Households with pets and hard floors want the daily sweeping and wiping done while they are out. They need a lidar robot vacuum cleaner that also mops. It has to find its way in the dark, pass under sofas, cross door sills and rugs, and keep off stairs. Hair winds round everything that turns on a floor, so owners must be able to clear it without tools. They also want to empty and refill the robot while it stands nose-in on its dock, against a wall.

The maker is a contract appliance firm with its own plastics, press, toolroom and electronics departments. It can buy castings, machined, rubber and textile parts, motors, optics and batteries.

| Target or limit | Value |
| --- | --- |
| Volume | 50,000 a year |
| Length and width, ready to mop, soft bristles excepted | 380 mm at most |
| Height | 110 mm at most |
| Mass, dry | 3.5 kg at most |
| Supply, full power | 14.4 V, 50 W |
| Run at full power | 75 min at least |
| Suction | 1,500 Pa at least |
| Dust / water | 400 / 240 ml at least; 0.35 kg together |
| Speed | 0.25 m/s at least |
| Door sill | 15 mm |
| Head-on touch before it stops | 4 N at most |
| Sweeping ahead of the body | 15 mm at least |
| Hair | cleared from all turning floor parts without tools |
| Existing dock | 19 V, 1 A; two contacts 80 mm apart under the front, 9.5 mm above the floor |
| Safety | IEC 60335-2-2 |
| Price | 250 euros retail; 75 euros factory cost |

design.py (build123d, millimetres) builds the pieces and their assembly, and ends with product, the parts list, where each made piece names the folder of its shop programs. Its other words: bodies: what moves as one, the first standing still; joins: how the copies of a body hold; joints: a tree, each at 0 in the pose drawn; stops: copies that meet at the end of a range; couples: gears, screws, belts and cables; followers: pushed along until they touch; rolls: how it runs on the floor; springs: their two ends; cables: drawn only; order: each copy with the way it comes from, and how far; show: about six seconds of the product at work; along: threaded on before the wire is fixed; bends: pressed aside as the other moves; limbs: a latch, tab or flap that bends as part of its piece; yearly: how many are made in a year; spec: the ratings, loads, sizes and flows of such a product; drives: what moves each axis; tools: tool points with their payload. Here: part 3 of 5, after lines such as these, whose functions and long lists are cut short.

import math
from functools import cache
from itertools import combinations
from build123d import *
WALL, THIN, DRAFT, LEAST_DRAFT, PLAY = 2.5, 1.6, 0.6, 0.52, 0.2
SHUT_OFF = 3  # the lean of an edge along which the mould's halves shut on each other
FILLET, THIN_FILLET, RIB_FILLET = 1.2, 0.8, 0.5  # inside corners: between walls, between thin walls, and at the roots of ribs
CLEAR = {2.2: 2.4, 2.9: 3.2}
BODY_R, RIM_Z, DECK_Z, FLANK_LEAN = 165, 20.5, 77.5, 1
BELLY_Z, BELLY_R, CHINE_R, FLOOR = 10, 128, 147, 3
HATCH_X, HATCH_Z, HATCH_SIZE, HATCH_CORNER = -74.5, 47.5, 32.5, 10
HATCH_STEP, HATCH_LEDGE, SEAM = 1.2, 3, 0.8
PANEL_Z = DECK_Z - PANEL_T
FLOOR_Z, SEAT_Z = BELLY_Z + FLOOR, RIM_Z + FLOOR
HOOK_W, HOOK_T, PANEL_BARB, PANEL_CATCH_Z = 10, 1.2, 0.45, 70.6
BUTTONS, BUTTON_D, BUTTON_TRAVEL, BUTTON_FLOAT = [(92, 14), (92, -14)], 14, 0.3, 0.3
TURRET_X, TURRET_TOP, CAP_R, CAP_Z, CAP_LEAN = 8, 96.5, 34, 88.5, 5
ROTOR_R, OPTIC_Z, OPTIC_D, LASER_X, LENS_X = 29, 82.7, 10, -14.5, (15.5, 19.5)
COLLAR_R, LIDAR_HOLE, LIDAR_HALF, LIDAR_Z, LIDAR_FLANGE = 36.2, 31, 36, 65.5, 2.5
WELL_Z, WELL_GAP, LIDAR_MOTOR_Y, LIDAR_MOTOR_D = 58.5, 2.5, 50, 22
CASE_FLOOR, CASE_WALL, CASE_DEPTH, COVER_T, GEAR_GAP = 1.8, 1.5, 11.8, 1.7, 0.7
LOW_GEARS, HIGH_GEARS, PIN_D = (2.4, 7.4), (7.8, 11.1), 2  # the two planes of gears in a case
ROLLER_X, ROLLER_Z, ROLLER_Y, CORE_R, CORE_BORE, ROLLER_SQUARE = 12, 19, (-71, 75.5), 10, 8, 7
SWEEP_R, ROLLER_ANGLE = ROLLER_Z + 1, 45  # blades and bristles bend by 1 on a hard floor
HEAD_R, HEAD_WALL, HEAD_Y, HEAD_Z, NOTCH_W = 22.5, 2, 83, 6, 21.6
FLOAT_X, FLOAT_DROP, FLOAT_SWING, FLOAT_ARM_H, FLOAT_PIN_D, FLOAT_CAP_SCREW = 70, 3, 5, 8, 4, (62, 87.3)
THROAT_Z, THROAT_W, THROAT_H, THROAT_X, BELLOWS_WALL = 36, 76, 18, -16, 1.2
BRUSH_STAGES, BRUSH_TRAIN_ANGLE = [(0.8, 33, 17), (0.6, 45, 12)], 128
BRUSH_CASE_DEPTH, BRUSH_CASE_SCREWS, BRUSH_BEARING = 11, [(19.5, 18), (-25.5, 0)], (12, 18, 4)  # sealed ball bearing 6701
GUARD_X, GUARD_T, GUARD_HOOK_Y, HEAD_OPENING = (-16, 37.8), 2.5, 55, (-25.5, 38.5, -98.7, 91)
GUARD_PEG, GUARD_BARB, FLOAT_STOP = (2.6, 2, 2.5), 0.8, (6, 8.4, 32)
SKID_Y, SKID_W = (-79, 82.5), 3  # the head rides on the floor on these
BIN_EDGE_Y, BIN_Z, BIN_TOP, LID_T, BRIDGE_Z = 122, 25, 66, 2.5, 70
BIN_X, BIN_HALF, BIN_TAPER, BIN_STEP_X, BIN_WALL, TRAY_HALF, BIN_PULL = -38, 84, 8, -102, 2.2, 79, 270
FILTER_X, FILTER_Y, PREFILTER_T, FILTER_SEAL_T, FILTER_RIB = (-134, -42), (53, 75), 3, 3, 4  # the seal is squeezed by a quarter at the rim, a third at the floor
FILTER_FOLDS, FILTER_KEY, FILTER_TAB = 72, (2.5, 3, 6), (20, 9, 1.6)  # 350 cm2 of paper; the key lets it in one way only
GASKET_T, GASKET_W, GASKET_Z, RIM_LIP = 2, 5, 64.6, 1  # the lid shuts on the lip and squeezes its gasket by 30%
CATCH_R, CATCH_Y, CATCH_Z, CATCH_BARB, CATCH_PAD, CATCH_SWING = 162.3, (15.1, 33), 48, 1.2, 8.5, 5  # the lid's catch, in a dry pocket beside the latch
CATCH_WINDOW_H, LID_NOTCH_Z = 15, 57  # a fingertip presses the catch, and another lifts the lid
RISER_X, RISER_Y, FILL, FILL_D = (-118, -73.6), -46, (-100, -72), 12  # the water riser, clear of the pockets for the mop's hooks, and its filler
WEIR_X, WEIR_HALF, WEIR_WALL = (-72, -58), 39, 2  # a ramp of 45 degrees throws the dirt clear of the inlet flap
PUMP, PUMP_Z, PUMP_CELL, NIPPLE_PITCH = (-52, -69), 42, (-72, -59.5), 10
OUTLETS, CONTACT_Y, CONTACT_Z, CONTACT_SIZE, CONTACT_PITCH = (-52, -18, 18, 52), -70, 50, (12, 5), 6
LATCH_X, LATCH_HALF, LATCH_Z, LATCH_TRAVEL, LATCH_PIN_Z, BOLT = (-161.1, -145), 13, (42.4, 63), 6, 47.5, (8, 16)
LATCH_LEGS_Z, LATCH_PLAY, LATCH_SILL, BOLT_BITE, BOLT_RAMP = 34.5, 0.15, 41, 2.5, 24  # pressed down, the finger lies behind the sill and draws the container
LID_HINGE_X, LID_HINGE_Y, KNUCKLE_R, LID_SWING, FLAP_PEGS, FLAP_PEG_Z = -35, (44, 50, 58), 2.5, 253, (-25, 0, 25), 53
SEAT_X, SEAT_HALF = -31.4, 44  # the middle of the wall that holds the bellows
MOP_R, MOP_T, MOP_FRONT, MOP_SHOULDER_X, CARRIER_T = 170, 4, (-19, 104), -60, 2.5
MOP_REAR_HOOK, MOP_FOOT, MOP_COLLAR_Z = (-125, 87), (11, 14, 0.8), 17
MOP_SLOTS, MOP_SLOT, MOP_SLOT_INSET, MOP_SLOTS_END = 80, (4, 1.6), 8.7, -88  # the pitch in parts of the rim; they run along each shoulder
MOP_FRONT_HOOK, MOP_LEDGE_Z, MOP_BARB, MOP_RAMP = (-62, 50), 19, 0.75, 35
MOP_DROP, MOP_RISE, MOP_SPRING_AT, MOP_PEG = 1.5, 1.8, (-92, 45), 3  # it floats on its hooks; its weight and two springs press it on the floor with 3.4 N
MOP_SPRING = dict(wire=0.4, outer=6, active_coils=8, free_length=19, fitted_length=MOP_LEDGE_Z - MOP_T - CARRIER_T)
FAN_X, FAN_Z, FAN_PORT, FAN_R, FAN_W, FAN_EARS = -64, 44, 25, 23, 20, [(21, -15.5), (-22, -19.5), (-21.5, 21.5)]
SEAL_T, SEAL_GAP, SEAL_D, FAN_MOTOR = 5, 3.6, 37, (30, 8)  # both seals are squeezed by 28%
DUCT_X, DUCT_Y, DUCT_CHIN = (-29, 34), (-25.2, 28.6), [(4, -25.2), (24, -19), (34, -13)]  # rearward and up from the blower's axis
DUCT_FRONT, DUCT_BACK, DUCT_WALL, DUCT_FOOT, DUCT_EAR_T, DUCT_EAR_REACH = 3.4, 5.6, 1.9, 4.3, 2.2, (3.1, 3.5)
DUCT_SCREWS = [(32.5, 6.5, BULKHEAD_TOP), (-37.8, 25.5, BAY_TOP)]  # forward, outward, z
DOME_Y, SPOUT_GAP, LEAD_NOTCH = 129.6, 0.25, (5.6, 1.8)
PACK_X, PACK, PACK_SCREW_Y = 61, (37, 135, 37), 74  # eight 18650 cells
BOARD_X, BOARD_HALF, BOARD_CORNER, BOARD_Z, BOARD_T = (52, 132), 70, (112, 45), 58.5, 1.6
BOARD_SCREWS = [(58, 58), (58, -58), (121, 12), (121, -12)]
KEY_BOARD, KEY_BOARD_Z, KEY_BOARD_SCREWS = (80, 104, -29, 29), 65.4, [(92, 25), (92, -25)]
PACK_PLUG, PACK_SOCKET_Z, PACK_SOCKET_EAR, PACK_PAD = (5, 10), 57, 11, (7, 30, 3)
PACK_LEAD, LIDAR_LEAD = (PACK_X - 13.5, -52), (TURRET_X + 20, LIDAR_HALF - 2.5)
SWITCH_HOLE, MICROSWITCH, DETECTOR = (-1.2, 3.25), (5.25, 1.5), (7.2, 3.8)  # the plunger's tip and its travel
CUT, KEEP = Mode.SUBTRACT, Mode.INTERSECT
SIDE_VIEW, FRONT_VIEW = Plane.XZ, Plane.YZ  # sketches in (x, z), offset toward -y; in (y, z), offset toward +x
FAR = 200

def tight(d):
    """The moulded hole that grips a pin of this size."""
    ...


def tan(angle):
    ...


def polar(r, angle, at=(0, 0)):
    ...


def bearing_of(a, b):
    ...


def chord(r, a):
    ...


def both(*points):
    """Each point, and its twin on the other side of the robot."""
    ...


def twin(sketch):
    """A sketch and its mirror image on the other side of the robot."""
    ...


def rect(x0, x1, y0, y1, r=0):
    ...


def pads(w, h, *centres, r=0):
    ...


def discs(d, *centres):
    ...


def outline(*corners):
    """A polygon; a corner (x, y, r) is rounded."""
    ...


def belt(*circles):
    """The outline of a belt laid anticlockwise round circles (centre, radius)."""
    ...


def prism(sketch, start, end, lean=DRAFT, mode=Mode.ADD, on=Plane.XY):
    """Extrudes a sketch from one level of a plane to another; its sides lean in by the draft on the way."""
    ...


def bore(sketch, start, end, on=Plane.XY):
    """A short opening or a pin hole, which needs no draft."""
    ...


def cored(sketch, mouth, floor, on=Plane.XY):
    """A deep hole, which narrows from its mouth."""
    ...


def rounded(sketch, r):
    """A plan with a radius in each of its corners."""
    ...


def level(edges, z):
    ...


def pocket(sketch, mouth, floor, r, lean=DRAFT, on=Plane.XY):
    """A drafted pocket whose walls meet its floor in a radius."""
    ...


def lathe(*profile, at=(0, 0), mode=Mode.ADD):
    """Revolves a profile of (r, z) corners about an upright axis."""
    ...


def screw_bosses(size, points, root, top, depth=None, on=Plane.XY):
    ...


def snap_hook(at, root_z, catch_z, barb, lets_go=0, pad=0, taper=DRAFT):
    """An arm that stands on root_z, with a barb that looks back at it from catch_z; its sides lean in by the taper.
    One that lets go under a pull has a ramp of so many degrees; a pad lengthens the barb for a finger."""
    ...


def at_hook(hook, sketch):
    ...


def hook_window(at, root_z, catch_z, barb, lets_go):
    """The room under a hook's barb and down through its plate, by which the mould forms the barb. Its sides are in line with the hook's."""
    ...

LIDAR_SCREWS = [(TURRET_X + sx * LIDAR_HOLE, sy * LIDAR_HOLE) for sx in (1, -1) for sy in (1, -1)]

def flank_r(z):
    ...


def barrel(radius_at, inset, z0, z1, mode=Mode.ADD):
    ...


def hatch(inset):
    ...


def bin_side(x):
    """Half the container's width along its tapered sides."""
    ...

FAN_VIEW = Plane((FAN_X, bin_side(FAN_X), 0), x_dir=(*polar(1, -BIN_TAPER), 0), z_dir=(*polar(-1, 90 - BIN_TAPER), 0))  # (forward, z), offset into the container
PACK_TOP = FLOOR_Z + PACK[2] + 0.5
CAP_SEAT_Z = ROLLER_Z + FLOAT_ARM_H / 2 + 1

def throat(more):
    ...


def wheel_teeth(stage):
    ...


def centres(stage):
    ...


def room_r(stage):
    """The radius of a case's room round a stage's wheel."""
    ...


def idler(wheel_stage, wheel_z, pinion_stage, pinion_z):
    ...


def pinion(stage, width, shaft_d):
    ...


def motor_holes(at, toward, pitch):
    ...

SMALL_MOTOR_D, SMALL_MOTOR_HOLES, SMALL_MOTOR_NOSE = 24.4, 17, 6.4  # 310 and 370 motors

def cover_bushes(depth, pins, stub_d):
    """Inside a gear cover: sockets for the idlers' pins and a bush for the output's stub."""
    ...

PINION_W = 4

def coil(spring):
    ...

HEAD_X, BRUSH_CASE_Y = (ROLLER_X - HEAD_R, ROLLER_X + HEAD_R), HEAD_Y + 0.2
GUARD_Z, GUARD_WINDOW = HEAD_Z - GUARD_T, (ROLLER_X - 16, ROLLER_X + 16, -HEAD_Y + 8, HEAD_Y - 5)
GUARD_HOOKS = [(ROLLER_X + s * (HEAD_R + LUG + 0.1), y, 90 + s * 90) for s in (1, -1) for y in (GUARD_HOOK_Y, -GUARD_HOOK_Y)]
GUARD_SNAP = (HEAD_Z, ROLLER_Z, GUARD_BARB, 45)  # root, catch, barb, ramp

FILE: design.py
@cache
def make_brush_guard():
    with BuildPart() as p:
        prism(rect(*GUARD_X, -HEAD_Y, HEAD_Y + 4.5, 2), HEAD_Z, GUARD_Z, 2)
        chamfer(p.edges().filter_by(Axis.Y).group_by(Axis.Z)[0].sort_by(Axis.X)[-1], 1.4)
        prism(rect(*GUARD_WINDOW, 3), GUARD_Z, HEAD_Z, 2, CUT)
        with BuildPart():  # skids
            prism(outline((ROLLER_X - 13, GUARD_Z), (ROLLER_X - 4, 0, 6), (ROLLER_X + 4, 0, 6), (GUARD_X[1] - 2, GUARD_Z)), -FAR, FAR, 0, on=SIDE_VIEW)
            prism(pads(FAR, SKID_W, *[(0, y) for y in SKID_Y]), GUARD_Z, 0, 2, KEEP)
        for hook in GUARD_HOOKS:
            add(hook_window(hook, *GUARD_SNAP), mode=CUT)
            snap_hook(hook, *GUARD_SNAP, taper=SHUT_OFF)
        corners = both(*[(ROLLER_X + s * (HEAD_R - HEAD_WALL - GUARD_PEG[0] / 2), HEAD_Y - HEAD_WALL - GUARD_PEG[1] / 2) for s in (1, -1)])
        prism(pads(*GUARD_PEG[:2], *corners), HEAD_Z, HEAD_Z + GUARD_PEG[2], 5)  # pegs that find the housing's corners
    return p.part


LIP_SECTION = [(-7, 0), (-7, -1), (-1.6, -1), (0.8, -GUARD_Z), (1.6, -GUARD_Z + 0.7), (-0.9, 0)]
LIP_LENGTH = 150


@cache
def make_guard_lip():
    with BuildPart() as p:
        prism(outline(*LIP_SECTION), -LIP_LENGTH / 2, LIP_LENGTH / 2, 0)
    return p.part


@cache
def make_pivot_cap():
    x, y = FLOAT_CAP_SCREW
    with BuildPart() as p:
        prism(rect(FLOAT_X - 1 / tan(FLOAT_SWING), FLOAT_X + 4.2, HEAD_Y - 2.4, 2 * y - HEAD_Y + 2.4, 1), CAP_SEAT_Z, CAP_SEAT_Z + 2)
        prism(pads(FLOAT_PIN_D, 2 * (y - HEAD_Y - 0.8), (FLOAT_X, y)), CAP_SEAT_Z, ROLLER_Z + FLOAT_PIN_D / 2 + 0.1)
        prism(pads(FLOAT_PIN_D - 2.2, 2 * (y - HEAD_Y - 2), (FLOAT_X, y)), CAP_SEAT_Z + 2, CAP_SEAT_Z - 1.4, mode=CUT)
        bore(discs(CLEAR[2.2], (x, y)), CAP_SEAT_Z, CAP_SEAT_Z + 2)
    return p.part


FOLD_WALL, FOLD, GROOVE_HALF, FLANGE_T, FLANGE_H = 0.7, 4.5, 0.95, (1.55, 1.4), (3.7, 3)
SEAL_FACE_X, FLANGE_X = SEAT_X - GROOVE_HALF - FLANGE_T[0], SEAT_X + GROOVE_HALF + FLANGE_T[1]
BELLOWS_RINGS = [  # x, how far it stands off the throat, and its wall: a cuff, a thin fold, and a stiff ring in the seat
    (THROAT_X + 5, -0.4, BELLOWS_WALL), (THROAT_X - 0.5, -0.4, BELLOWS_WALL), (THROAT_X - 1.2, 0.3, FOLD_WALL), ((THROAT_X + FLANGE_X) / 2, FOLD, FOLD_WALL),
    (FLANGE_X + 1.2, 0.3, FOLD_WALL), (FLANGE_X, -0.5, BELLOWS_WALL + 0.5), (SEAL_FACE_X, -1.3, BELLOWS_WALL + 1.3)]


@cache
def make_bellows():
    with BuildPart() as p:
        for outside, mode in ((1, Mode.ADD), (0, CUT)):
            loft([FRONT_VIEW.offset(x) * throat(off + outside * wall) for x, off, wall in BELLOWS_RINGS], ruled=True, mode=mode)
        prism(throat(FLANGE_H[0]) - throat(0.5), SEAL_FACE_X, SEAT_X - GROOVE_HALF, 0, on=FRONT_VIEW)  # the container's seal presses this flange on the wall
        prism(throat(FLANGE_H[1]) - throat(0.5), SEAT_X + GROOVE_HALF, FLANGE_X, 0, on=FRONT_VIEW)
    return p.part


# The brush gearbox and the roller lie about the roller's axis, with z toward the right.
BRUSH_AXES = [polar(d, BRUSH_TRAIN_ANGLE) for d in (0, centres(BRUSH_STAGES[0]), centres(BRUSH_STAGES[0]) + centres(BRUSH_STAGES[1]))]
BRUSH_MOTOR_D, BRUSH_MOTOR_HOLES, BRUSH_MOTOR_NOSE, BRUSH_SHAFT_D = 27.7, 16, 10, 2.3  # 365 motor
BRUSH_MOTOR_SCREWS = motor_holes(BRUSH_AXES[2], BRUSH_AXES[1], BRUSH_MOTOR_HOLES)
BRUSH_COVER_SCREW = polar(10.5, BRUSH_TRAIN_ANGLE, BRUSH_AXES[2])
BRUSH_LOW, BRUSH_HIGH, BRUSH_STUB_D = (2.4, 6.4), (6.8, 10.3), 5
JOURNAL_D, JOURNAL_Z, BRUSH_BOSS_Z = BRUSH_BEARING[0], (-3.8, -3.8 + BRUSH_BEARING[2]), -5
CORE_Z = (-BRUSH_CASE_Y - ROLLER_Y[1], -BRUSH_CASE_Y - ROLLER_Y[0])
PLUG_T, PLUG_R, PLUG_LENGTH, SQUARE_LAND, SQUARE_NOSE = 2, 15, 12, 2.4, 4


def brush_case_plan(more):
    (front, rear), r = BRUSH_CASE_SCREWS, room_r(BRUSH_STAGES[0]) + more
    return belt((BRUSH_AXES[0], r), (front, 1.5 + more), (BRUSH_AXES[2], 12 + more), (rear, 1.5 + more))


@cache
def make_brush_gear_case():
    with BuildPart() as p:
        prism(brush_case_plan(CASE_WALL), BRUSH_CASE_DEPTH, 0)
        pocket(brush_case_plan(0), BRUSH_CASE_DEPTH, CASE_FLOOR, THIN_FILLET)
        prism(discs(5.4, *BRUSH_CASE_SCREWS), CASE_FLOOR, BRUSH_CASE_DEPTH)
        cored(discs(CLEAR[2.2] + 0.15, *BRUSH_CASE_SCREWS), BRUSH_CASE_DEPTH, 0)
        screw_bosses(2.2, [BRUSH_COVER_SCREW], CASE_FLOOR, BRUSH_CASE_DEPTH)
        prism(discs(NOTCH_W - 0.3), 0, BRUSH_BOSS_Z)
        prism(discs(4.4, BRUSH_AXES[1]), CASE_FLOOR, BRUSH_LOW[0] - PLAY)
        bore(discs(tight(PIN_D), BRUSH_AXES[1]), 0, BRUSH_LOW[0])
        bore(discs(BRUSH_BEARING[1] - 0.08), JOURNAL_Z[0], CASE_FLOOR)
        bore(discs(BRUSH_BEARING[1] - 1.8), BRUSH_BOSS_Z, JOURNAL_Z[0])
        bore(discs(BRUSH_MOTOR_NOSE + 0.1, BRUSH_AXES[2]) + discs(2.7, *BRUSH_MOTOR_SCREWS), 0, CASE_FLOOR)
    return p.part


@cache
def make_brush_gear_cover():
    with BuildPart() as p:
        prism(brush_case_plan(CASE_WALL), BRUSH_CASE_DEPTH, BRUSH_CASE_DEPTH + COVER_T, 5)
        cover_bushes(BRUSH_CASE_DEPTH, BRUSH_AXES[1:2], BRUSH_STUB_D)
        prism(discs(BRUSH_STUB_D + 3.2) - discs(BRUSH_STUB_D + PLAY), BRUSH_CASE_DEPTH - 0.5, BRUSH_LOW[1] + 1.2, 0)
        bore(discs(CLEAR[2.2], *BRUSH_CASE_SCREWS, BRUSH_COVER_SCREW), BRUSH_CASE_DEPTH, BRUSH_CASE_DEPTH + COVER_T)
    return p.part


@cache
def make_brush_pinion():
    return pinion(BRUSH_STAGES[1], PINION_W, BRUSH_SHAFT_D)


@cache
def make_brush_idler():
    with BuildPart() as p:
        add(idler(BRUSH_STAGES[1], BRUSH_HIGH, BRUSH_STAGES[0], (BRUSH_LOW[0], BRUSH_HIGH[0])))
        prism(discs(8.6) - discs(4.8), BRUSH_LOW[0], BRUSH_HIGH[0] + 1, 1, CUT)
    return p.part


@cache
def make_brush_drive_gear():
    end = CORE_Z[1] + PLUG_T + 0.3
    with BuildPart() as p:
        prism(wheel_teeth(BRUSH_STAGES[0]), *BRUSH_LOW, 0)
        prism(discs(19) - discs(JOURNAL_D), BRUSH_LOW[1], BRUSH_LOW[0] + 2, 1, CUT)
        prism(discs(JOURNAL_D + 1.4), BRUSH_LOW[0], JOURNAL_Z[1], 0)
        prism(discs(JOURNAL_D + 0.04), JOURNAL_Z[1], JOURNAL_Z[0], 0)
        prism(discs(JOURNAL_D - 0.1), JOURNAL_Z[0], end, 1)
        prism(discs(BRUSH_STUB_D), BRUSH_LOW[1], BRUSH_CASE_DEPTH, 0)  # it ends short of its bush's floor, to leave room for the gate's vestige
        prism(pads(ROLLER_SQUARE + 0.3, ROLLER_SQUARE + 0.3, r=0.8), end, BRUSH_LOW[1] - 2, mode=CUT)
        bore(discs(2), BRUSH_LOW[1], BRUSH_CASE_DEPTH)
    return p.part


SLOT_FOOT, SLOT_NECK = (6, 7.8, 4.2), 2  # the core's four T-slots: from and to what radius, how wide


def core_section():
    with BuildSketch() as s:
        Circle(CORE_R)
        RectangleRounded(CORE_BORE, CORE_BORE, 1, mode=CUT)
        with PolarLocations(0, 4):
            add(rect(*SLOT_FOOT[:2], -SLOT_FOOT[2] / 2, SLOT_FOOT[2] / 2, 0.4) + rect(SLOT_FOOT[0] + 1, CORE_R + 1, -SLOT_NECK / 2, SLOT_NECK / 2), mode=CUT)
    return s.sketch


@cache
def make_roller_core():
    with BuildPart() as p:
        prism(core_section(), *CORE_Z, 0)
    return p.part


def strip_section(tip_r, tip_w):
    (r0, r1, w), n = SLOT_FOOT, SLOT_NECK / 2 - 0.1
    upper = [(r0 + 0.1, w / 2 - 0.1), (r1 - 0.1, w / 2 - 0.1), (r1 - 0.1, n), (CORE_R, n), (tip_r, tip_w / 2)]
    return outline(*upper, *[(r, -y) for r, y in reversed(upper)])


@cache
def make_roller_blade():
    with BuildPart() as p:
        prism(strip_section(SWEEP_R, 1), *CORE_Z, 0)
    return p.part


@cache
def make_bristle_strip():
    """A row of tufts that lean in a chevron."""
    count, middle, pitch = 29, sum(CORE_Z) / 2, 5
    with BuildPart() as p:
        prism(strip_section(CORE_R + 2, 1.6), *CORE_Z, 0)
        tufts = []
        for k in range(-(count // 2), count // 2 + 1):
            way = Vector(*polar(1, 30 - 60 * abs(k) / (count // 2)), 0)
            root = Vector(CORE_R + 1.1, 0, middle + k * pitch)
            length = chord(SWEEP_R - 0.3, root.X * way.Y) - root.X * way.X
            tufts.append(Solid.make_cone(0.7, 1.4, length, Plane(root, z_dir=way)))
        add(tufts)
    return p.part


def roller_plug(way):
    """A flange on the core's end, and a square spigot that is cemented into it."""
    face = CORE_Z[way > 0]
    with BuildPart() as p:
        prism(discs(2 * PLUG_R), face, face + way * PLUG_T, 5)
        prism(pads(CORE_BORE - 0.05, CORE_BORE - 0.05, r=1), face, face - way * PLUG_LENGTH, LEAST_DRAFT)
    return p.part


@cache
def make_roller_drive_end():
    face = CORE_Z[1] + PLUG_T
    with BuildPart() as p:
        add(roller_plug(1))
        square = pads(ROLLER_SQUARE, ROLLER_SQUARE, r=1.3)
        prism(square, face, face + SQUARE_LAND, 0)
        prism(square, face + SQUARE_LAND, face + SQUARE_LAND + SQUARE_NOSE, 14)  # the nose lets the roller tilt out of its socket
        prism(discs(4.2), CORE_Z[1] - PLUG_LENGTH, face + SQUARE_LAND, mode=CUT)
    return p.part


@cache
def make_roller_idle_end():
    with BuildPart() as p:
        add(roller_plug(-1))
        bore(discs(tight(BUSH[0])), CORE_Z[0] - PLUG_T, CORE_Z[0] + PLUG_LENGTH / 3)
        cored(discs(BUSH[0] + 0.6), CORE_Z[0] + PLUG_LENGTH, CORE_Z[0] + PLUG_LENGTH / 3)
    return p.part


FELT_T, BUSH = 1, (3, 6, 5)
CAP_FACE = CORE_Z[0] - PLUG_T - FELT_T - 0.2


@cache
def make_felt_washer():
    with BuildPart() as p:
        prism(discs(12) - discs(3.2), 0, FELT_T, 0)
    return p.part


@cache
def make_roller_cap():
    r, low, flange, end = NOTCH_W / 2 - 0.1, HEAD_Z - ROLLER_Z, CAP_FACE - 2, CAP_FACE - 8
    body = lambda inset: discs(2 * (r - inset)) + rect(inset - r, r - inset, low + inset, 0)
    with BuildPart() as p:
        prism(discs(-2 * low - 1), flange, CAP_FACE)
        prism(body(0), flange, CAP_FACE)
        prism(body(0), flange, end)
        pocket(rounded(body(1.5), FILLET) - discs(BUSH[1] + 3), end, flange, THIN_FILLET)
        bore(discs(tight(BUSH[1])), CAP_FACE, CAP_FACE - BUSH[2])
        bore(discs(BUSH[0] + 1), CAP_FACE - BUSH[2], end + 1.4)
    return p.part


# ---------------------------------------------------------------- container and mop

BIN_FLOOR_Z, WELD_STEP_Z, WELD_LIP, WELD_PLAY = BIN_Z + BIN_WALL, BIN_Z - 1.2, 0.9, 0.25  # a lip with a lead-in locates the tank base for welding
BEAD_W, BEAD_H, BEAD_LEAN = 0.6, 0.4, 26  # energy directors on every wall that parts water from air; drawn before they melt down
WELD_Z, SHOULDER_Z = BIN_Z - BEAD_H, WELD_STEP_Z - BEAD_H - 0.1
BIN_CORNER = 1.6  # at the rim; the draft narrows it toward the floor
BIN_SLIP = (BIN_TOP - BIN_Z) * tan(LEAST_DRAFT)
NIPPLES = [(PUMP[0] + s * NIPPLE_PITCH / 2, PUMP[1]) for s in (1, -1)]  # to the outlets, from the tank
PUMP_SCREW, PUMP_EAR_Z = (PUMP[0] - 13.5, PUMP[1]), PUMP_Z + 2
MOP_HOOKS = [(*MOP_REAR_HOOK, 180), (MOP_REAR_HOOK[0], -MOP_REAR_HOOK[1], 180), (*MOP_FRONT_HOOK, 90), (MOP_FRONT_HOOK[0], -MOP_FRONT_HOOK[1], -90)]  # the front pair takes the drag edgewise
MOP_CATCH_Z, MOP_SPRINGS = MOP_LEDGE_Z + MOP_DROP - 0.1, both(MOP_SPRING_AT)
POCKET_X = LATCH_X[1] + LATCH_PLAY + 0.03
LATCH_POCKET = rect(LATCH_X[0] - LATCH_PLAY - 0.03, POCKET_X, -LATCH_HALF - 0.5, LATCH_HALF + 0.5)
LATCH_MID_X = sum(LATCH_X) / 2
LATCH_WINDOW = rect(2 - LATCH_HALF, LATCH_HALF - 2, LATCH_SILL, LATCH_Z[1] - 2, 2)
CATCH_ANGLE = 180 - math.degrees(math.asin(sum(CATCH_Y) / 2 / CATCH_R))
LID_HOOK = (*polar(CATCH_R, CATCH_ANGLE), CATCH_ANGLE)
CATCH_WINDOW = rect(CATCH_Y[0] + 1, CATCH_Y[1] - 1, CATCH_Z - CATCH_WINDOW_H, CATCH_Z + 0.1)
LID_NOTCH = rect(-FAR, LATCH_MID_X, CATCH_Y[0] + 1, CATCH_Y[1] - 1)
FILTER_SLOT = (FILTER_X[0] - 0.5, FILTER_X[1] + 0.5, FILTER_Y[0], FILTER_Y[1] + 0.75 * FILTER_SEAL_T)
OUTLET_X = NIPPLES[0][0]


def bin_plan(inset=0):
    x0, x1 = BIN_X - inset, BIN_STEP_X - inset
    left = [(x0, bin_side(x0) - inset, max(4 - inset, 1)), (x1, bin_side(x1) - inset), (x1, BIN_EDGE_Y - inset), (-FAR, BIN_EDGE_Y - inset)]
    return outline(*left, *[(x, -y, *r) for x, y, *r in reversed(left)]) & discs(2 * (BODY_R - inset))


def riser(inset):
    """The part of the container in which the water rises to the filler."""
    return rect(RISER_X[0] + inset, RISER_X[1] - inset, -FAR, RISER_Y - inset)


def side_rooms(more):
    """The riser, the pump's cell and the pockets for latch and catch, which the dust doesn't reach."""
    return [riser(-more), rect(PUMP_CELL[0] - more, 0, -FAR, PUMP_CELL[1] + more), rect(-FAR, POCKET_X + more, -LATCH_HALF - 0.5 - more, CATCH_Y[1] + more)]


def filter_key(more):
    reach, near, far = FILTER_KEY
    return rect(FILTER_X[0] - reach - more, FILTER_X[0], FILTER_Y[0] + near - more, FILTER_Y[0] + far + more)


def bin_rooms():
    """Dust chamber, clean side, pump cell and the pockets for catch and latch. The filter's seat and the latch's guide keep square corners."""
    (x0, x1, y0, y1), inside = FILTER_SLOT, bin_plan(BIN_WALL)
    (reach, _, far), x, y = FILTER_KEY, x0 - THIN, y0 - THIN
    frame = outline((0, y), (x, y), (x - reach, y + reach), (x - reach, y0 + far + THIN), (x, y0 + far + THIN + reach), (x, FAR), (0, FAR))  # it bulges round the filter's key
    dust = inside - side_rooms(THIN) - frame
    others = inside & (rect(x0, 0, y1 + THIN, FAR) + side_rooms(0)[1] + rect(-FAR, POCKET_X, *CATCH_Y))
    seat = rect(*FILTER_SLOT) + filter_key(0.6) + rect(x0 + FILTER_RIB, x1 - FILTER_RIB, y0 - THIN - 2 * FILLET, y1 + THIN + 2 * FILLET)
    with BuildPart() as rooms:
        prism(rounded(dust, BIN_CORNER) + rounded(others, BIN_CORNER) + LATCH_POCKET, BIN_TOP, BIN_FLOOR_Z, LEAST_DRAFT)
        fillet(level(rooms.edges(), BIN_FLOOR_Z), FILLET)
        prism(seat, BIN_TOP, BIN_FLOOR_Z, LEAST_DRAFT)
    return rooms.part


def weir():
    """The ramp behind the inlet, between two cheeks, and the hollow under it."""
    (back, foot), front = WEIR_X, BIN_X - BIN_WALL
    top, slope = BIN_FLOOR_Z + foot - back, WEIR_WALL * math.sqrt(2)
    plan = lambda more: rect(back - WEIR_WALL - 0.2 - more, more, -WEIR_HALF - WEIR_WALL - more, WEIR_HALF + WEIR_WALL + more, 1)
    with BuildPart() as ramp:
        prism(plan(2 * FILLET), BIN_FLOOR_Z - 1, BIN_FLOOR_Z, 0)
        prism(plan(0), BIN_FLOOR_Z, top)
        fillet(level(ramp.edges(Select.LAST), BIN_FLOOR_Z), FILLET)
        with BuildPart(mode=CUT) as chute:
            prism(outline((back - 2, top + 2), (foot, BIN_FLOOR_Z, 2 * FILLET), (FAR / 2, BIN_FLOOR_Z), (FAR / 2, top + 2)), -FAR, FAR, 0, on=SIDE_VIEW)
            prism(rect(-FAR, FAR, -WEIR_HALF, WEIR_HALF), top + 2, BIN_FLOOR_Z, mode=KEEP)
            fillet(chute.edges().filter_by(lambda edge: back < edge.center().X < FAR / 4 and edge.center().Z < top and abs(edge.center().Y) > 1), FILLET)
        split(bisect_by=FRONT_VIEW.offset(front + 1), keep=Keep.BOTTOM)
    with BuildPart() as hollow:
        prism(outline((back - 1, top + 1 - slope), (foot + BIN_WALL - slope, BIN_Z), (back - 1, BIN_Z)), -FAR, FAR, 0, on=SIDE_VIEW)
        prism(rect(back, 0, -WEIR_HALF, WEIR_HALF), BIN_Z, top, mode=KEEP)
        fillet(hollow.edges().filter_by(lambda edge: edge.center().Z > BIN_Z + 1), THIN_FILLET)
    return ramp.part, hollow.part


def knuckle_bores():
    for s in (1, -1):
        yield s * LID_HINGE_Y[0], s * LID_HINGE_Y[1], s * LID_HINGE_Y[2]

@cache
def make_bin_body():
    hinge = (LID_HINGE_X, BIN_TOP)
    with BuildPart() as p:
        prism(bin_plan(), BIN_TOP, WELD_STEP_Z, LEAST_DRAFT)
        prism(bin_plan(BIN_SLIP + WELD_LIP - 0.3), WELD_STEP_Z, BIN_Z, 14, CUT)
        add(bin_rooms(), mode=CUT)
        bore(bin_plan(RIM_LIP), GASKET_Z, BIN_TOP)
        x0, x1, _, y1 = FILTER_SLOT
        prism(rect(x0, x1, y1 - 0.3, y1 + THIN + 0.3), BIN_FLOOR_Z, BIN_FLOOR_Z + FILTER_RIB)  # sill for the filter's seal
        fillet(level(p.edges(Select.LAST), BIN_FLOOR_Z).filter_by(Axis.X).sort_by_distance(((x0 + x1) / 2, y1 + THIN, BIN_FLOOR_Z))[0], THIN_FILLET)
        for part, mode in zip(weir(), (Mode.ADD, CUT)):
            add(part, mode=mode)
        pocket(rounded(bin_plan(BIN_SLIP + BIN_WALL + 0.1) & riser(0.2), BIN_CORNER), BIN_Z, GASKET_Z - BIN_WALL, FILLET, LEAST_DRAFT)
        bore(discs(FILL_D, FILL), GASKET_Z - BIN_WALL, GASKET_Z)
        bore(CATCH_WINDOW, -BODY_R - 1, LATCH_MID_X, FRONT_VIEW)
        prism(LID_NOTCH, BIN_TOP, LID_NOTCH_Z, SHUT_OFF, CUT)
        prism(throat(-HEAD_WALL - 0.5), BIN_X + 1, BIN_X - 3, mode=CUT, on=FRONT_VIEW)
        bore(discs(2.4, *[(y, FLAP_PEG_Z) for y in FLAP_PEGS]) + pads(*CONTACT_SIZE, (CONTACT_Y, CONTACT_Z)), BIN_X + 1, BIN_X - 3, FRONT_VIEW)
        prism(discs(FAN_PORT, (FAN_X, FAN_Z)), -BIN_HALF - 8, -FILTER_Y[1] - 4, mode=CUT, on=SIDE_VIEW)

        # nipples for the hoses, which the pump holds down on them, and the dip tube
        prism(discs(3.4, *NIPPLES), BIN_FLOOR_Z, BIN_FLOOR_Z + 6)
        prism(discs(5, NIPPLES[1]), BIN_Z, FLOOR_Z + 1)
        bore(discs(1.4, *NIPPLES), BIN_Z - 2, BIN_FLOOR_Z + 6)
        prism(discs(2.4, NIPPLES[1]), FLOOR_Z + 1, BIN_Z - 1, mode=CUT)
        screw_bosses(2.2, [PUMP_SCREW], BIN_FLOOR_Z, PUMP_EAR_Z, 12)

        # the latch's window, pin and spring seat
        prism(LATCH_WINDOW, -BODY_R - 1, LATCH_X[0] + 1, mode=CUT, on=FRONT_VIEW)
        prism(rect(LATCH_X[1] + 1, LATCH_X[1] + 4.4, -2, 2), BIN_FLOOR_Z, LATCH_PIN_Z + 3)
        bore(discs(tight(PIN_D), (0, LATCH_PIN_Z)), LATCH_X[1] - 1, LATCH_X[1] + 3.4, FRONT_VIEW)
        prism(pads(4.6, 1.4, (LATCH_MID_X, 0)) + pads(1.4, 4.6, (LATCH_MID_X, 0)), BIN_FLOOR_Z, BIN_FLOOR_Z + 4)

        for y0, y1, _ in knuckle_bores():
            lug = discs(2 * KNUCKLE_R, hinge) + rect(BIN_X - RIM_LIP, LID_HINGE_X, BIN_TOP - KNUCKLE_R, BIN_TOP)
            prism(lug, y0, y1 - math.copysign(PLAY, y1), 0, on=SIDE_VIEW)
            bore(discs(PIN_D + 0.1, hinge), y0, y1, SIDE_VIEW)
    return p.part


def tray(inset):
    """The container's bottom, whose belly runs on from the chassis'; with an inset, the room inside it."""
    with BuildPart() as p:
        lathe((0, BELLY_Z + inset), (BELLY_R - inset * 0.25, BELLY_Z + inset), (CHINE_R - inset * 0.25, RIM_Z + inset), (0, RIM_Z + inset))
        prism(rect(-FAR, BIN_X - BIN_SLIP - 0.2 - inset, inset - TRAY_HALF, TRAY_HALF - inset, 4 - inset), RIM_Z + inset, BELLY_Z, mode=KEEP)
        prism(bin_plan(BIN_SLIP + inset), BIN_Z, RIM_Z + inset)
    return p.part


def hook_socket(hook, more=0):
    """The slot in which a hook slides; with more, the wider room above its ledge."""
    return at_hook(hook, rect(-2.4 - more, 0.7 + more if more else 0.1, -HOOK_W / 2 - 0.15 - more, HOOK_W / 2 + 0.15 + more))


def manifold(more):
    return belt(((OUTLET_X, NIPPLES[0][1]), 1.5 + more), ((OUTLET_X, OUTLETS[-1]), 1.5 + more))


@cache
def make_tank_base():
    seat_d, tongue = MOP_SPRING["outer"] + 1, BIN_SLIP + WELD_LIP + WELD_PLAY
    with BuildPart() as p:
        add(tray(0))
        fillet(level(p.edges(), RIM_Z).filter_by(Axis.X).filter_by_position(Axis.Y, -TRAY_HALF - 1, TRAY_HALF + 1), RIB_FILLET)
        for hook in MOP_HOOKS[:2]:
            prism(hook_socket(hook, 2.2), RIM_Z, MOP_COLLAR_Z, 12)
        with BuildPart(mode=CUT) as water:
            add(tray(BIN_WALL))
            fillet(level(water.edges(), BELLY_Z + BIN_WALL).sort_by(Axis.X)[1:], THIN_FILLET)
            prism(manifold(THIN), BELLY_Z, BIN_Z, mode=CUT)
            fillet(level(water.edges(Select.NEW), BELLY_Z + BIN_WALL), THIN_FILLET)
            prism(discs(seat_d + 4, *MOP_SPRINGS), BELLY_Z, MOP_LEDGE_Z + 2, mode=CUT)
            for hook in MOP_HOOKS:  # chimneys for the mop's hooks, each welded all round to the dust chamber's floor
                prism(hook_socket(hook, 2.5), BELLY_Z, BIN_Z, mode=CUT)
        bore(bin_plan(-1) - bin_plan(tongue), SHOULDER_Z, BIN_Z)
        pocket(manifold(0), BIN_Z, BELLY_Z + BIN_WALL, RIB_FILLET)
        for y in OUTLETS:  # the end outlets are the larger
            bore(discs(1.4 if abs(y) > 30 else 1.1, (OUTLET_X, y)), BELLY_Z, BELLY_Z + BIN_WALL)
        cored(discs(seat_d, *MOP_SPRINGS), BELLY_Z, MOP_LEDGE_Z)
        for hook in MOP_HOOKS:
            prism(hook_socket(hook, 0.8), BIN_Z, MOP_LEDGE_Z, mode=CUT)
            bore(hook_socket(hook), BELLY_Z, MOP_LEDGE_Z)
        bore(bin_plan(-1), WELD_Z, BIN_Z)
        seams = [lambda more: bin_plan((tongue + BIN_SLIP + BIN_WALL) / 2 - more), lambda more: manifold(0.7 + more), *[lambda more, hook=hook: hook_socket(hook, 1.55 + more) for hook in MOP_HOOKS]]
        for seam in seams:
            prism(seam(BEAD_W / 2) - seam(-BEAD_W / 2), WELD_Z, BIN_Z, BEAD_LEAN)
    return p.part


@cache
def make_bin_lid():
    hinge = (LID_HINGE_X, BIN_TOP)
    with BuildPart() as p:
        prism(bin_plan(), BIN_TOP, BIN_TOP + LID_T, 2)
        snap_hook(LID_HOOK, BIN_TOP, CATCH_Z, CATCH_BARB, pad=CATCH_PAD)  # a fingertip frees it through its window
        for _, y0, y1 in knuckle_bores():  # nothing stops the hinge: the lid swings right over and hangs
            prism(discs(2 * KNUCKLE_R, hinge) + rect(BIN_X - 1, LID_HINGE_X, BIN_TOP, BIN_TOP + LID_T), y0, y1, 0, on=SIDE_VIEW)
            bore(discs(tight(PIN_D), hinge), y0, y1, SIDE_VIEW)
        bore(discs(FILL_D + 10, FILL) + pads(BOLT[0] + 1.6, BOLT[1] + 1.2, (LATCH_X[0] + BOLT[0] / 2, 0)), BIN_TOP, BIN_TOP + LID_T)
    return p.part


@cache
def make_lid_gasket():
    """Lies on the rim of the dust chamber, and covers the filter's top and the clean side."""
    band = lambda inset: bin_plan(RIM_LIP + 0.1 + inset) - side_rooms(0.2 + inset)
    with BuildPart() as p:
        prism(band(0) - (band(GASKET_W) - rect(FILTER_SLOT[0] - GASKET_W, 0, FILTER_SLOT[2] - 3, FAR)), 0, GASKET_T, 0)
    return p.part


LATCH_BACK = Plane((LATCH_X[0], 0, LATCH_Z[1]), z_dir=(1, 0, tan(LEAST_DRAFT)))  # the latch tapers like its pocket
LATCH_FRONT = Plane((LATCH_X[1], 0, LATCH_Z[1]), z_dir=(-1, 0, tan(LEAST_DRAFT)))


@cache
def make_bin_latch():
    (x0, x1), (z0, z1), r, tip = LATCH_X, LATCH_Z, PIN_D / 2, BRIDGE_Z + BOLT_BITE
    with BuildPart() as p:
        prism(rect(-LATCH_HALF, LATCH_HALF, LATCH_LEGS_Z, z1, 0.6) - rect(2 - LATCH_HALF, LATCH_HALF - 2, 0, z0, FILLET), x0 - 0.2, x1, on=FRONT_VIEW)
        pocket(rect(2 - LATCH_HALF, LATCH_HALF - 2, z0 + 2, z1 - 2, 1.5), x0, x1 - 2, FILLET, on=FRONT_VIEW)  # finger grip
        with BuildPart():  # the bolt, with its lead-in
            prism(outline((x0 - 0.2, z1 - 1), (x0 + BOLT[0], z1 - 1), (x0 + BOLT[0], tip - (BOLT[0] - 0.6) * tan(BOLT_RAMP)), (x0 + 0.6, tip - 0.05), (x0 - 0.2, tip)), -FAR, FAR, 0, on=SIDE_VIEW)
            prism(pads(BOLT[1], FAR), x0 - 0.2, x1, mode=KEEP, on=FRONT_VIEW)
            pocket(pads(BOLT[1] / 2 - 3, 4.6, *[(s * (BOLT[1] / 4 - 0.5), z1 + 2.3) for s in (1, -1)], r=FILLET), x0 - 0.2, x0 + BOLT[0] - 2, THIN_FILLET, on=FRONT_VIEW)
        for face in (LATCH_BACK, LATCH_FRONT):
            split(bisect_by=face, keep=Keep.TOP)
        bore(rect(-r - 0.2, r + 0.2, LATCH_PIN_Z - r, LATCH_PIN_Z + LATCH_TRAVEL + r, 1), x0, x1, FRONT_VIEW)
        prism(pads(4.4, 1.6, (LATCH_MID_X, 0)), z0 + 1, z0 - 2.5, 0)
    return p.part


FLAP_X = BIN_X - BIN_WALL - 0.25
FLAP_Z = (THROAT_Z - THROAT_H / 2 + 1, FLAP_PEG_Z + 3)


@cache
def make_inlet_flap():
    with BuildPart() as p:
        prism(rect(-THROAT_W / 2, THROAT_W / 2, *FLAP_Z, 3), FLAP_X, FLAP_X - 1, 0, on=FRONT_VIEW)
        pegs = [(y, FLAP_PEG_Z) for y in FLAP_PEGS]
        prism(discs(2.7, *pegs), FLAP_X, BIN_X, 0, on=FRONT_VIEW)
        prism(discs(3.4, *pegs), BIN_X, BIN_X + 1.5, 25, on=FRONT_VIEW)  # heads, pulled through the wall
    return p.part


@cache
def make_fill_plug():
    r = FILL_D / 2
    with BuildPart() as p:
        lathe((0.65, 1.8), (r + 3, 1.8, 0.6), (r + 3, 0), (r + 0.3, 0), (r + 0.3, -BIN_WALL), (r + 0.6, -3), (r - 0.5, -5), (r - 1.5, -5), (r - 1.6, 0), (0.65, 0))  # a bead holds it in; the pinhole vents the tank
    return p.part


INLET_SEAL_T = 6  # squeezed by 27%
INLET_FACE = Plane((BIN_X - BIN_TOP * tan(LEAST_DRAFT), 0, 0), x_dir=(0, 1, 0), z_dir=(1, 0, -tan(LEAST_DRAFT)))


@cache
def make_inlet_seal():
    with BuildPart() as p:
        prism(throat(3.2) - throat(-1.8), 0, INLET_SEAL_T, 0)
    return p.part


FILTER_Z = (BIN_FLOOR_Z, GASKET_Z)
FILTER_W, FILTER_H, FILTER_FRAME = FILTER_X[1] - FILTER_X[0], FILTER_Z[1] - FILTER_Z[0], 2.5


@cache
def make_prefilter():
    with BuildPart() as p:
        prism(pads(FILTER_W - 2 * FILTER_FRAME + 0.8, FILTER_H - 2 * FILTER_FRAME + 0.8, r=1), 0, PREFILTER_T, 0)  # squeezed into the cassette's frame
    return p.part


@cache
def make_filter_seal():
    with BuildPart() as p:
        prism(pads(FILTER_W, FILTER_H) - pads(FILTER_W - 2 * FILTER_RIB, FILTER_H, (0, FILTER_RIB)), 0, FILTER_SEAL_T, 0)
    return p.part


def mop_plan(inset=0):
    r, x0, y0 = MOP_R - inset, MOP_FRONT[0] - inset, MOP_FRONT[1] - inset * 0.4
    x1 = MOP_SHOULDER_X - inset
    with BuildSketch() as s:
        with BuildLine():
            ThreePointArc((x1, chord(r, x1)), (-r, 0), (x1, -chord(r, x1)))
            Polyline((x1, -chord(r, x1)), (x0, -y0), (x0, y0), (x1, chord(r, x1)))
        make_face()
        fillet(s.vertices(), 20 - inset)
    return s.sketch


CARRIER_TOP, CARRIER_INSET, BINDING_W, TAPE = MOP_T + CARRIER_T, 4.2, 4, (20, 30, 1)
MOP_SNAP = (CARRIER_TOP, MOP_CATCH_Z, MOP_BARB, MOP_RAMP)


@cache
def make_mop_carrier():
    rim, peg_d = mop_plan(MOP_SLOT_INSET).wire(), MOP_SPRING["outer"] - 2 * MOP_SPRING["wire"] + 0.09
    stations = [(rim @ (k / MOP_SLOTS), rim % (k / MOP_SLOTS)) for k in range(MOP_SLOTS)]
    slots = [Pos(at) * Rot(0, 0, bearing_of((0, 0), tuple(way))) * pads(*MOP_SLOT) for at, way in stations if at.X > MOP_SLOTS_END and at.Y > MOP_FRONT[1]]
    with BuildPart() as p:
        prism(mop_plan(CARRIER_INSET), MOP_T, CARRIER_TOP + 1.5, 3)
        prism(mop_plan(CARRIER_INSET + THIN), CARRIER_TOP + 1.5, CARRIER_TOP, 3, CUT)
        ribs = pads(1.2, 150, (-75, 0), (-110, 0)) + pads(65, 1.2, *both((-85, 28), (-85, 62)))
        prism(ribs, CARRIER_TOP, BELLY_Z - MOP_RISE)
        prism(discs(peg_d, *MOP_SPRINGS) - discs(peg_d - 2.6, *MOP_SPRINGS), CARRIER_TOP, CARRIER_TOP + MOP_PEG, 0)
        prism(pads(*MOP_FOOT[:2], *both(MOP_REAR_HOOK), r=2), CARRIER_TOP, CARRIER_TOP + MOP_FOOT[2], 20)
        bore(discs(6, *[(OUTLET_X, y) for y in OUTLETS]) + twin(Sketch(slots)), MOP_T, CARRIER_TOP)
        for hook in MOP_HOOKS:
            add(hook_window(hook, *MOP_SNAP), mode=CUT)
            snap_hook(hook, *MOP_SNAP, taper=SHUT_OFF)
    return p.part


@cache
def make_mop_spring():
    return coil(MOP_SPRING)


@cache
def make_mop_cloth():
    with BuildPart() as p:
        prism(mop_plan(0.6), 0, MOP_T, 0)
    return p.part


@cache
def make_mop_binding():
    with BuildPart() as p:
        prism(mop_plan() - mop_plan(BINDING_W), MOP_T / 2, MOP_T + 1.4, 0)
        fillet(p.edges().group_by(Axis.Z)[-1], 1)
        add(make_mop_cloth(), mode=CUT)
    return p.part


# ---------------------------------------------------------------- fan duct, about the container's outlet, with z outward

FAN_FACE = DUCT_BACK + SEAL_GAP
FAN_BACK, FAN_EAR_Z = FAN_FACE + FAN_W, FAN_FACE + FAN_W - 2.5
FAN_PLACE = FAN_VIEW.location * Pos(0, FAN_Z) * Rot(0, 180, 0)  # x rearward, y up
DUCT_RIM = Plane(FAN_PLACE).offset(FAN_BACK)


def duct_plan(inset=0):
    (front, rear), (low, top) = DUCT_X, DUCT_Y
    with BuildSketch() as s:
        add(outline((front, low), *DUCT_CHIN, (rear, top), (front, top)))
        if inset:
            offset(amount=-inset, kind=Kind.INTERSECTION)
    return s.sketch


def duct_ear(ahead, z):
    """A screw ear beside the duct, seen from outside."""
    s = -math.copysign(1, ahead)
    return rect(DUCT_X[s > 0] - s, s * 2.8 - ahead, z - FAN_Z, z - FAN_Z + DUCT_EAR_T)


@cache
def make_fan_duct():
    with BuildPart() as p:
        prism(duct_plan() + rect(DUCT_X[0], DUCT_CHIN[0][0], DUCT_Y[0] - DUCT_FOOT, 0), DUCT_FRONT, DUCT_BACK)
        prism(duct_plan() - rounded(duct_plan(DUCT_WALL), FILLET), DUCT_FRONT, FAN_BACK, LEAST_DRAFT)
        fillet(p.faces().filter_by(Plane.XY).filter_by_position(Axis.Z, DUCT_BACK - 0.1, DUCT_BACK + 0.1).sort_by(SortBy.AREA)[-1].edges(), FILLET)
        for ear, wall in zip(FAN_EARS, (DUCT_CHIN[1], (FAN_EARS[1][0], DUCT_Y[0]))):  # webs from the two lower bosses to the wall
            prism(belt((ear, 1.8), (wall, 1.8)) & duct_plan(0.5), DUCT_BACK, FAN_EAR_Z)
        screw_bosses(2.2, FAN_EARS, DUCT_BACK, FAN_EAR_Z, 9)
        bore(discs(FAN_PORT), DUCT_FRONT, DUCT_BACK)
        for ahead, out, z in DUCT_SCREWS:  # the seal presses each slot's end on its screw
            prism(duct_ear(ahead, z), out - DUCT_EAR_REACH[0], out + DUCT_EAR_REACH[1])
            slot = Plane((0, z - FAN_Z, 0), x_dir=(1, 0, 0), z_dir=(0, 1, 0))  # (x, -z)
            bore(belt(((-ahead, -out), CLEAR[2.2] / 2), ((-ahead, -out - 8), CLEAR[2.2] / 2 + 0.2)), 0, DUCT_EAR_T, slot)
    return p.part


def on_duct_rim(x, y):
    """A point of the duct's rim, seen from the robot's side."""
    at = DUCT_RIM.from_local_coords((x, y))
    return at.X, at.Z


def dome(more):
    """The room over the blower's back: round its motor, from its mouth to the spout, and along its leads."""
    (rear, top), (front, _), (middle, _) = on_duct_rim(DUCT_X[1], DUCT_Y[1]), on_duct_rim(DUCT_X[0], 0), on_duct_rim(-0.6, 0)
    wall, low, lead = THIN + 0.1 - more, HATCH_Z - HATCH_SIZE / 2 + HATCH_LEDGE - 0.3 - more, LEAD_NOTCH[0] / 2 + 1 + more
    return discs(FAN_MOTOR[0] + 3 + 2 * more, (middle, FAN_Z)) + rect(rear + wall, middle + more, low, top - wall, 1 + more) + rect(middle, front - wall, FAN_Z - lead, FAN_Z + lead)


SPOUT_INSET = HATCH_LEDGE - 0.35


def lead_notch(mode):
    prism(pads(8, LEAD_NOTCH[0], (DUCT_X[0], 0)), 0, LEAD_NOTCH[1], 10, mode, DUCT_RIM)


@cache
def make_exhaust_duct():
    """The fan duct's cover, in the robot's frame. Its spout ends on the flank round the vent."""
    start, cap, spout = DUCT_RIM.origin.Y - 5, rounded(dome(THIN), 1), hatch(SPOUT_INSET - THIN)
    with BuildPart() as p:
        prism(duct_plan(-5), 0, THIN, 0, on=DUCT_RIM)
        prism(cap, -start, -DOME_Y, on=SIDE_VIEW)
        fillet(p.edges(Select.NEW).filter_by(lambda edge: DUCT_RIM.to_local_coords(edge @ 0.5).Z > THIN / 2), THIN_FILLET)
        extrude(DUCT_RIM * duct_plan(), FAR / 2, dir=(0, 1, 0), mode=KEEP)
        prism(spout, -start, -BODY_R, on=SIDE_VIEW)
        with BuildPart() as root:  # the radius round the spout, as far as the dome reaches
            prism(hatch(-THIN), THIN - DOME_Y, -DOME_Y, 0, on=SIDE_VIEW)
            prism(spout, -start, -BODY_R, on=SIDE_VIEW)
            fillet(root.edges(Select.NEW).group_by(Axis.Y)[-1], THIN_FILLET)
            prism(cap, -start, -BODY_R, mode=KEEP, on=SIDE_VIEW)
        pocket(rounded(dome(0), 1), -start, THIN - DOME_Y, THIN_FILLET, on=SIDE_VIEW)
        prism(hatch(SPOUT_INSET), -start, -BODY_R, mode=CUT, on=SIDE_VIEW)
        split(bisect_by=DUCT_RIM, keep=Keep.TOP)
        barrel(flank_r, WALL + SPOUT_GAP, BELLY_Z, DECK_Z, KEEP)
        bore(discs(CLEAR[2.2] + 0.3, *[on_duct_rim(x + 0.1, y) for x, y in FAN_EARS]), -start, -DOME_Y, SIDE_VIEW)
        lead_notch(CUT)
    return p.part


@cache
def make_fan_seal():
    with BuildPart() as p:
        prism(discs(SEAL_D) - discs(FAN_PORT), 0, SEAL_T, 0)
    return p.part


EXHAUST_FOAM = (27.5, 25, 4)


@cache
def make_exhaust_foam():
    with BuildPart() as p:
        prism(pads(*EXHAUST_FOAM[:2], r=7), 0, EXHAUST_FOAM[2], 0)
    return p.part


# ---------------------------------------------------------------- circuit boards

def board_corners():
    left = [(BOARD_X[0], BOARD_HALF), (BOARD_CORNER[0], BOARD_HALF), (BOARD_X[1], BOARD_CORNER[1])]
    return left + [(x, -y) for x, y in reversed(left)]


@cache
def make_main_board():
    with BuildPart() as p:
        prism(outline(*board_corners()) - discs(CLEAR[2.9], *BOARD_SCREWS), 0, BOARD_T, 0)
    return p.part


@cache
def make_button_board():
    with BuildPart() as p:
        prism(rect(*KEY_BOARD) - discs(CLEAR[2.2], *KEY_BOARD_SCREWS), 0, BOARD_T, 0)
    return p.part


# ---------------------------------------------------------------- bought parts

SCREW_HEADS = {2: (4, 1.6), 2.2: (4.2, 1.8), 2.5: (5, 2.1), 2.9: (5.5, 2.4)}


@cache
def make_screw(d, length, pointed=True):
    (head, high), point = SCREW_HEADS[d], (0.8 * d, 0.1 * d) if pointed else (0.25, 0.38 * d)
    with BuildPart() as p:
        lathe((0, -length), (point[1], -length), (d / 2, point[0] - length), (d / 2, 0), (head / 2, 0), (head / 2, high * 0.55), (head * 0.32, high), (0, high))
        bore(pads(head * 0.5, 0.6) + pads(0.6, head * 0.5), high, high * 0.4)
    return p.part


def knurl(d, start, end):
    """A straight knurl."""
    with BuildSketch(mode=Mode.PRIVATE) as flutes:
        with PolarLocations(d / 2, 10):
            Rectangle(d / 8, d / 8, rotation=45)
    bore(flutes.sketch, start, end)


@cache
def make_pin(d, length, knurled):
    """knurled: the length of the knurl from the foot, or if negative from the far end."""
    with BuildPart() as p:
        lathe((0, 0), (d * 0.4, 0), (d / 2, d * 0.1), (d / 2, length - d * 0.1), (d * 0.4, length), (0, length))
        knurl(d, *((0, knurled) if knurled > 0 else (length + knurled, length)))
    return p.part


@cache
def make_sleeve(bore_d, d, length):
    with BuildPart() as p:
        prism(discs(d) - discs(bore_d), 0, length, 0)
    return p.part


MOTOR_THREAD = 4
MOTORS = {  # can, length, nose, holes, thread, shaft, shaft's reach
    "wheel": (SMALL_MOTOR_D, 30.8, SMALL_MOTOR_NOSE, SMALL_MOTOR_HOLES, 2, 2, 6.4),
    "side": (SMALL_MOTOR_D, 18.4, SMALL_MOTOR_NOSE, SMALL_MOTOR_HOLES, 2, 2, 6.2),
    "brush": (BRUSH_MOTOR_D, 32.6, BRUSH_MOTOR_NOSE, BRUSH_MOTOR_HOLES, 2.5, BRUSH_SHAFT_D, 10.4)}


@cache
def make_motor(kind):
    can, length, nose, holes, thread, shaft, _ = MOTORS[kind]
    with BuildPart() as p:
        lathe((0, 1.7), (nose / 2, 1.7), (nose / 2, 0), (can / 2, 0, 0.8), (can / 2, -length), (3, -length), (3, -length - 1), (0, -length - 1))
        bore(discs(thread, (holes / 2, 0), (-holes / 2, 0)), 0, -MOTOR_THREAD)
        prism(pads(0.5, 2, (8.5, 0), (-8.5, 0)), -length, -length - (1 if kind != "brush" else 3), 0)
        if kind == "wheel":  # Hall board and its plug
            prism(discs(22), -length - 1, -length - 2.2, 0)
            prism(pads(10, 3, (0, 8.5)), -length - 2.2, -length - 6, 0)
        bore(discs(shaft + 0.06), 2, -length - (3 if kind == "wheel" else 0))
    return p.part


@cache
def make_rotor(kind):
    _, length, *_, shaft, reach = MOTORS[kind]
    with BuildPart() as p:
        prism(discs(shaft), reach, -length + (0.1 if kind != "wheel" else -6), 0)
        knurl(shaft, reach - PINION_W, reach)
        if kind == "wheel":  # eight-pole magnet
            prism(discs(12), -length - 3.2, -length - 5.7, 0)
    return p.part


def motor_threads(kind):
    *_, holes, d, _, _ = MOTORS[kind]
    return [{"male": False, "d": d, "pitch": {2: 0.4, 2.5: 0.45}[d], "from": [s * holes / 2, 0, 0], "to": [s * holes / 2, 0, -MOTOR_THREAD]} for s in (1, -1)]


LIDAR_BEARING_D = 35


@cache
def make_lidar_base():
    top = LIDAR_Z + LIDAR_FLANGE
    with BuildPart() as p:
        prism(pads(2 * LIDAR_HALF, 2 * LIDAR_HALF, r=6), LIDAR_Z, top, 0)
        prism(discs(62), WELL_Z + 1, PANEL_Z - 0.5, 0)
        prism(belt(((0, 0), 11.5), ((0, LIDAR_MOTOR_Y), 11.5)), WELL_Z + 2, top, 0)  # belt cover
        prism(discs(LIDAR_MOTOR_D, (0, LIDAR_MOTOR_Y)), top, PANEL_Z - 0.5, 0)
        bore(discs(LIDAR_BEARING_D + 0.1), WELL_Z + 5, PANEL_Z)
        bore(discs(CLEAR[2.2], *[(x - TURRET_X, y) for x, y in LIDAR_SCREWS]), LIDAR_Z, top)
    return p.part


@cache
def make_lidar_head():
    top, optics = TURRET_TOP - 3.5, [(LASER_X, OPTIC_Z), (LENS_X[0], OPTIC_Z)]
    with BuildPart() as p:
        lathe((0, WELL_Z + 5.05), (LIDAR_BEARING_D / 2, WELL_Z + 5.05), (LIDAR_BEARING_D / 2, PANEL_Z), (ROTOR_R, PANEL_Z), (ROTOR_R - 0.3, top, 1.5), (0, top))
        bore(discs(OPTIC_D, optics[0]) + belt(*[((x, OPTIC_Z), OPTIC_D / 2) for x in LENS_X]), 16, FAR, SIDE_VIEW)
        prism(discs(OPTIC_D - 3, *optics), 16, 19, 20, on=SIDE_VIEW)
    return p.part


@cache
def make_blower_housing():
    z0, z1, r = FAN_FACE, FAN_FACE + FAN_W, FAN_R
    scroll = lambda inset, mouth: belt(((0, 0), r - inset), ((-2.5, 2.5), r + 1 - inset)) + rect(-2.5, mouth, 6 + inset, r + 3.5 - inset)
    with BuildPart() as p:
        prism(scroll(0, r - 1), z0, z1, 0)
        for ear in FAN_EARS:
            prism(belt((ear, 2.3), ((ear[0] * 0.7, ear[1] * 0.7), 4)), FAN_EAR_Z, z1, 0)
        prism(discs(FAN_MOTOR[0]), z1, z1 + FAN_MOTOR[1], 0)  # brushless motor
        bore(scroll(1.2, r), z0 + 2.2, z1 - 1.2)
        bore(discs(FAN_PORT - 1), z0, z0 + 2.2)
        bore(discs(3.06), z0, z1 + FAN_MOTOR[1] - 1)
        bore(discs(CLEAR[2.2], *FAN_EARS), FAN_EAR_Z, z1)
    return p.part


@cache
def make_impeller():
    z0, z1, r = FAN_FACE + 3, FAN_FACE + FAN_W - 2, FAN_R - 2
    with BuildPart() as p:
        lathe((0, z1 - 8), (2.5, z1 - 8), (8, z1 - 1.2), (r, z1 - 1.2), (r, z1), (1.5, z1), (1.5, z1 + FAN_MOTOR[1] + 0.95), (0, z1 + FAN_MOTOR[1] + 0.95))
        blade = (discs(29, (9, 13)) - discs(27.2, (9, 13))) & (discs(2 * r - 0.4) - discs(20)) & rect(0, FAR, -FAR, 10)
        prism(Sketch([Rot(0, 0, 40 * k) * blade for k in range(9)]), z0, z1 - 1, 0)
    return p.part


@cache
def make_pump():
    nipples = [(s * NIPPLE_PITCH / 2, 0) for s in (1, -1)]
    with BuildPart() as p:
        prism(pads(18, 14, r=2), 0, 10, 0)
        prism(discs(12), 10, 21.5, 0)
        prism(discs(3.4, *nipples), 0, -5, 0)
        prism(belt(((0, 0), 3), ((PUMP_SCREW[0] - PUMP[0], 0), 3)), 2, 4, 0)
        bore(discs(1.6, *nipples), -5, 4)
        bore(pads(NIPPLE_PITCH + 2, 2), 4, 6)
        bore(discs(CLEAR[2.2], (PUMP_SCREW[0] - PUMP[0], 0)), 2, 4)
    return p.part


@cache
def make_hepa_filter():
    w, h, t = FILTER_W, FILTER_H, FILTER_Y[1] - FILTER_Y[0]
    folds = [((w - 3) * (k / FILTER_FOLDS - 0.5), t - 2.8 - (1 - k % 2) * (t - PREFILTER_T - 3.8)) for k in range(FILTER_FOLDS + 1)]
    with BuildPart() as p:
        prism(outline(*folds, *[(x, y + 2.5) for x, y in reversed(folds)]), 1, h - 1, 0)
        prism(rect(-w / 2, w / 2, 0, h, 1) - pads(w - 2 * FILTER_FRAME, h - 2 * FILTER_FRAME, (0, h / 2)), 0, -t, 0, on=SIDE_VIEW)
        split(bisect_by=Plane((0, 0.02, BIN_TOP - FILTER_Z[0]), z_dir=(0, 1, tan(LEAST_DRAFT))), keep=Keep.TOP)  # tapered like its slot
        prism(Pos(-sum(FILTER_X) / 2, -FILTER_Y[0]) * filter_key(0), 1, h - 1, 0)
        wide, reach, thick = FILTER_TAB
        prism(rect(-wide / 2, wide / 2, -reach, 1, 2), h - 0.8 - thick, h - 0.8, 0)
    return p.part


@cache
def make_battery_pack():
    w, length, h = PACK
    with BuildPart() as p:
        cells = discs(w / 2, *[(sx * w / 4, h / 2 + sy * h / 4) for sx in (1, -1) for sy in (1, -1)])
        prism(cells + pads(w - 3, h / 2, (0, h / 2)) + pads(w / 2, h - 3, (0, h / 2)), -length / 2, length / 2, 0, on=SIDE_VIEW)
        plug, top = pads(*PACK_PLUG, (PACK_LEAD[0] - PACK_X, PACK_LEAD[1])), PACK_SOCKET_Z - FLOOR_Z
        prism(plug, h - 5, top - 2, 0)
        prism(plug, top - 2, top, 25)
    return p.part


@cache
def make_battery_socket():
    (w, length), ears = PACK_PLUG, [(0, s * PACK_SOCKET_EAR) for s in (1, -1)]
    with BuildPart() as p:
        prism(pads(w + 3, length + 4), PACK_TOP + WALL + PLAY - PACK_SOCKET_Z, 2, 0)
        prism(belt(*[(ear, 2.6) for ear in ears]), 0, 2, 0)
        bore(pads(w + 0.1, length + 0.1), -FAR, 0.5)
        bore(discs(CLEAR[2.2], *ears), 0, 2)
    return p.part


SWITCH_BODY, PLUNGER = (6.5, 12.8, 5.8), (2.8, 1.6)


@cache
def make_microswitch(stroke):
    (d, w, h), (x, y) = SWITCH_BODY, SWITCH_HOLE
    with BuildPart() as p:
        prism(pads(d, w), 0, h, 0)
        prism(pads(3, 0.5, *[(-d / 2 - 1.3, k * 5) for k in (-1, 0, 1)]), h / 2 - 0.5, h / 2 + 0.5, 0)
        bore(discs(2.3, (x, y), (x, -y)), 0, h)
        bore(pads(PLUNGER[0] + 0.1, PLUNGER[1] + 0.1, (0, h / 2)), d / 2, 1 - stroke[1], FRONT_VIEW)
    return p.part


@cache
def make_switch_plunger(stroke):
    with BuildPart() as p:
        prism(pads(*PLUNGER, (0, SWITCH_BODY[2] / 2)), 1, stroke[0], 0, on=FRONT_VIEW)
    return p.part


@cache
def make_key_switch():
    with BuildPart() as p:
        prism(pads(6, 6), 0, 3.4, 0)
        bore(discs(3.5), 1.5 - BUTTON_TRAVEL, 3.4)
    return p.part
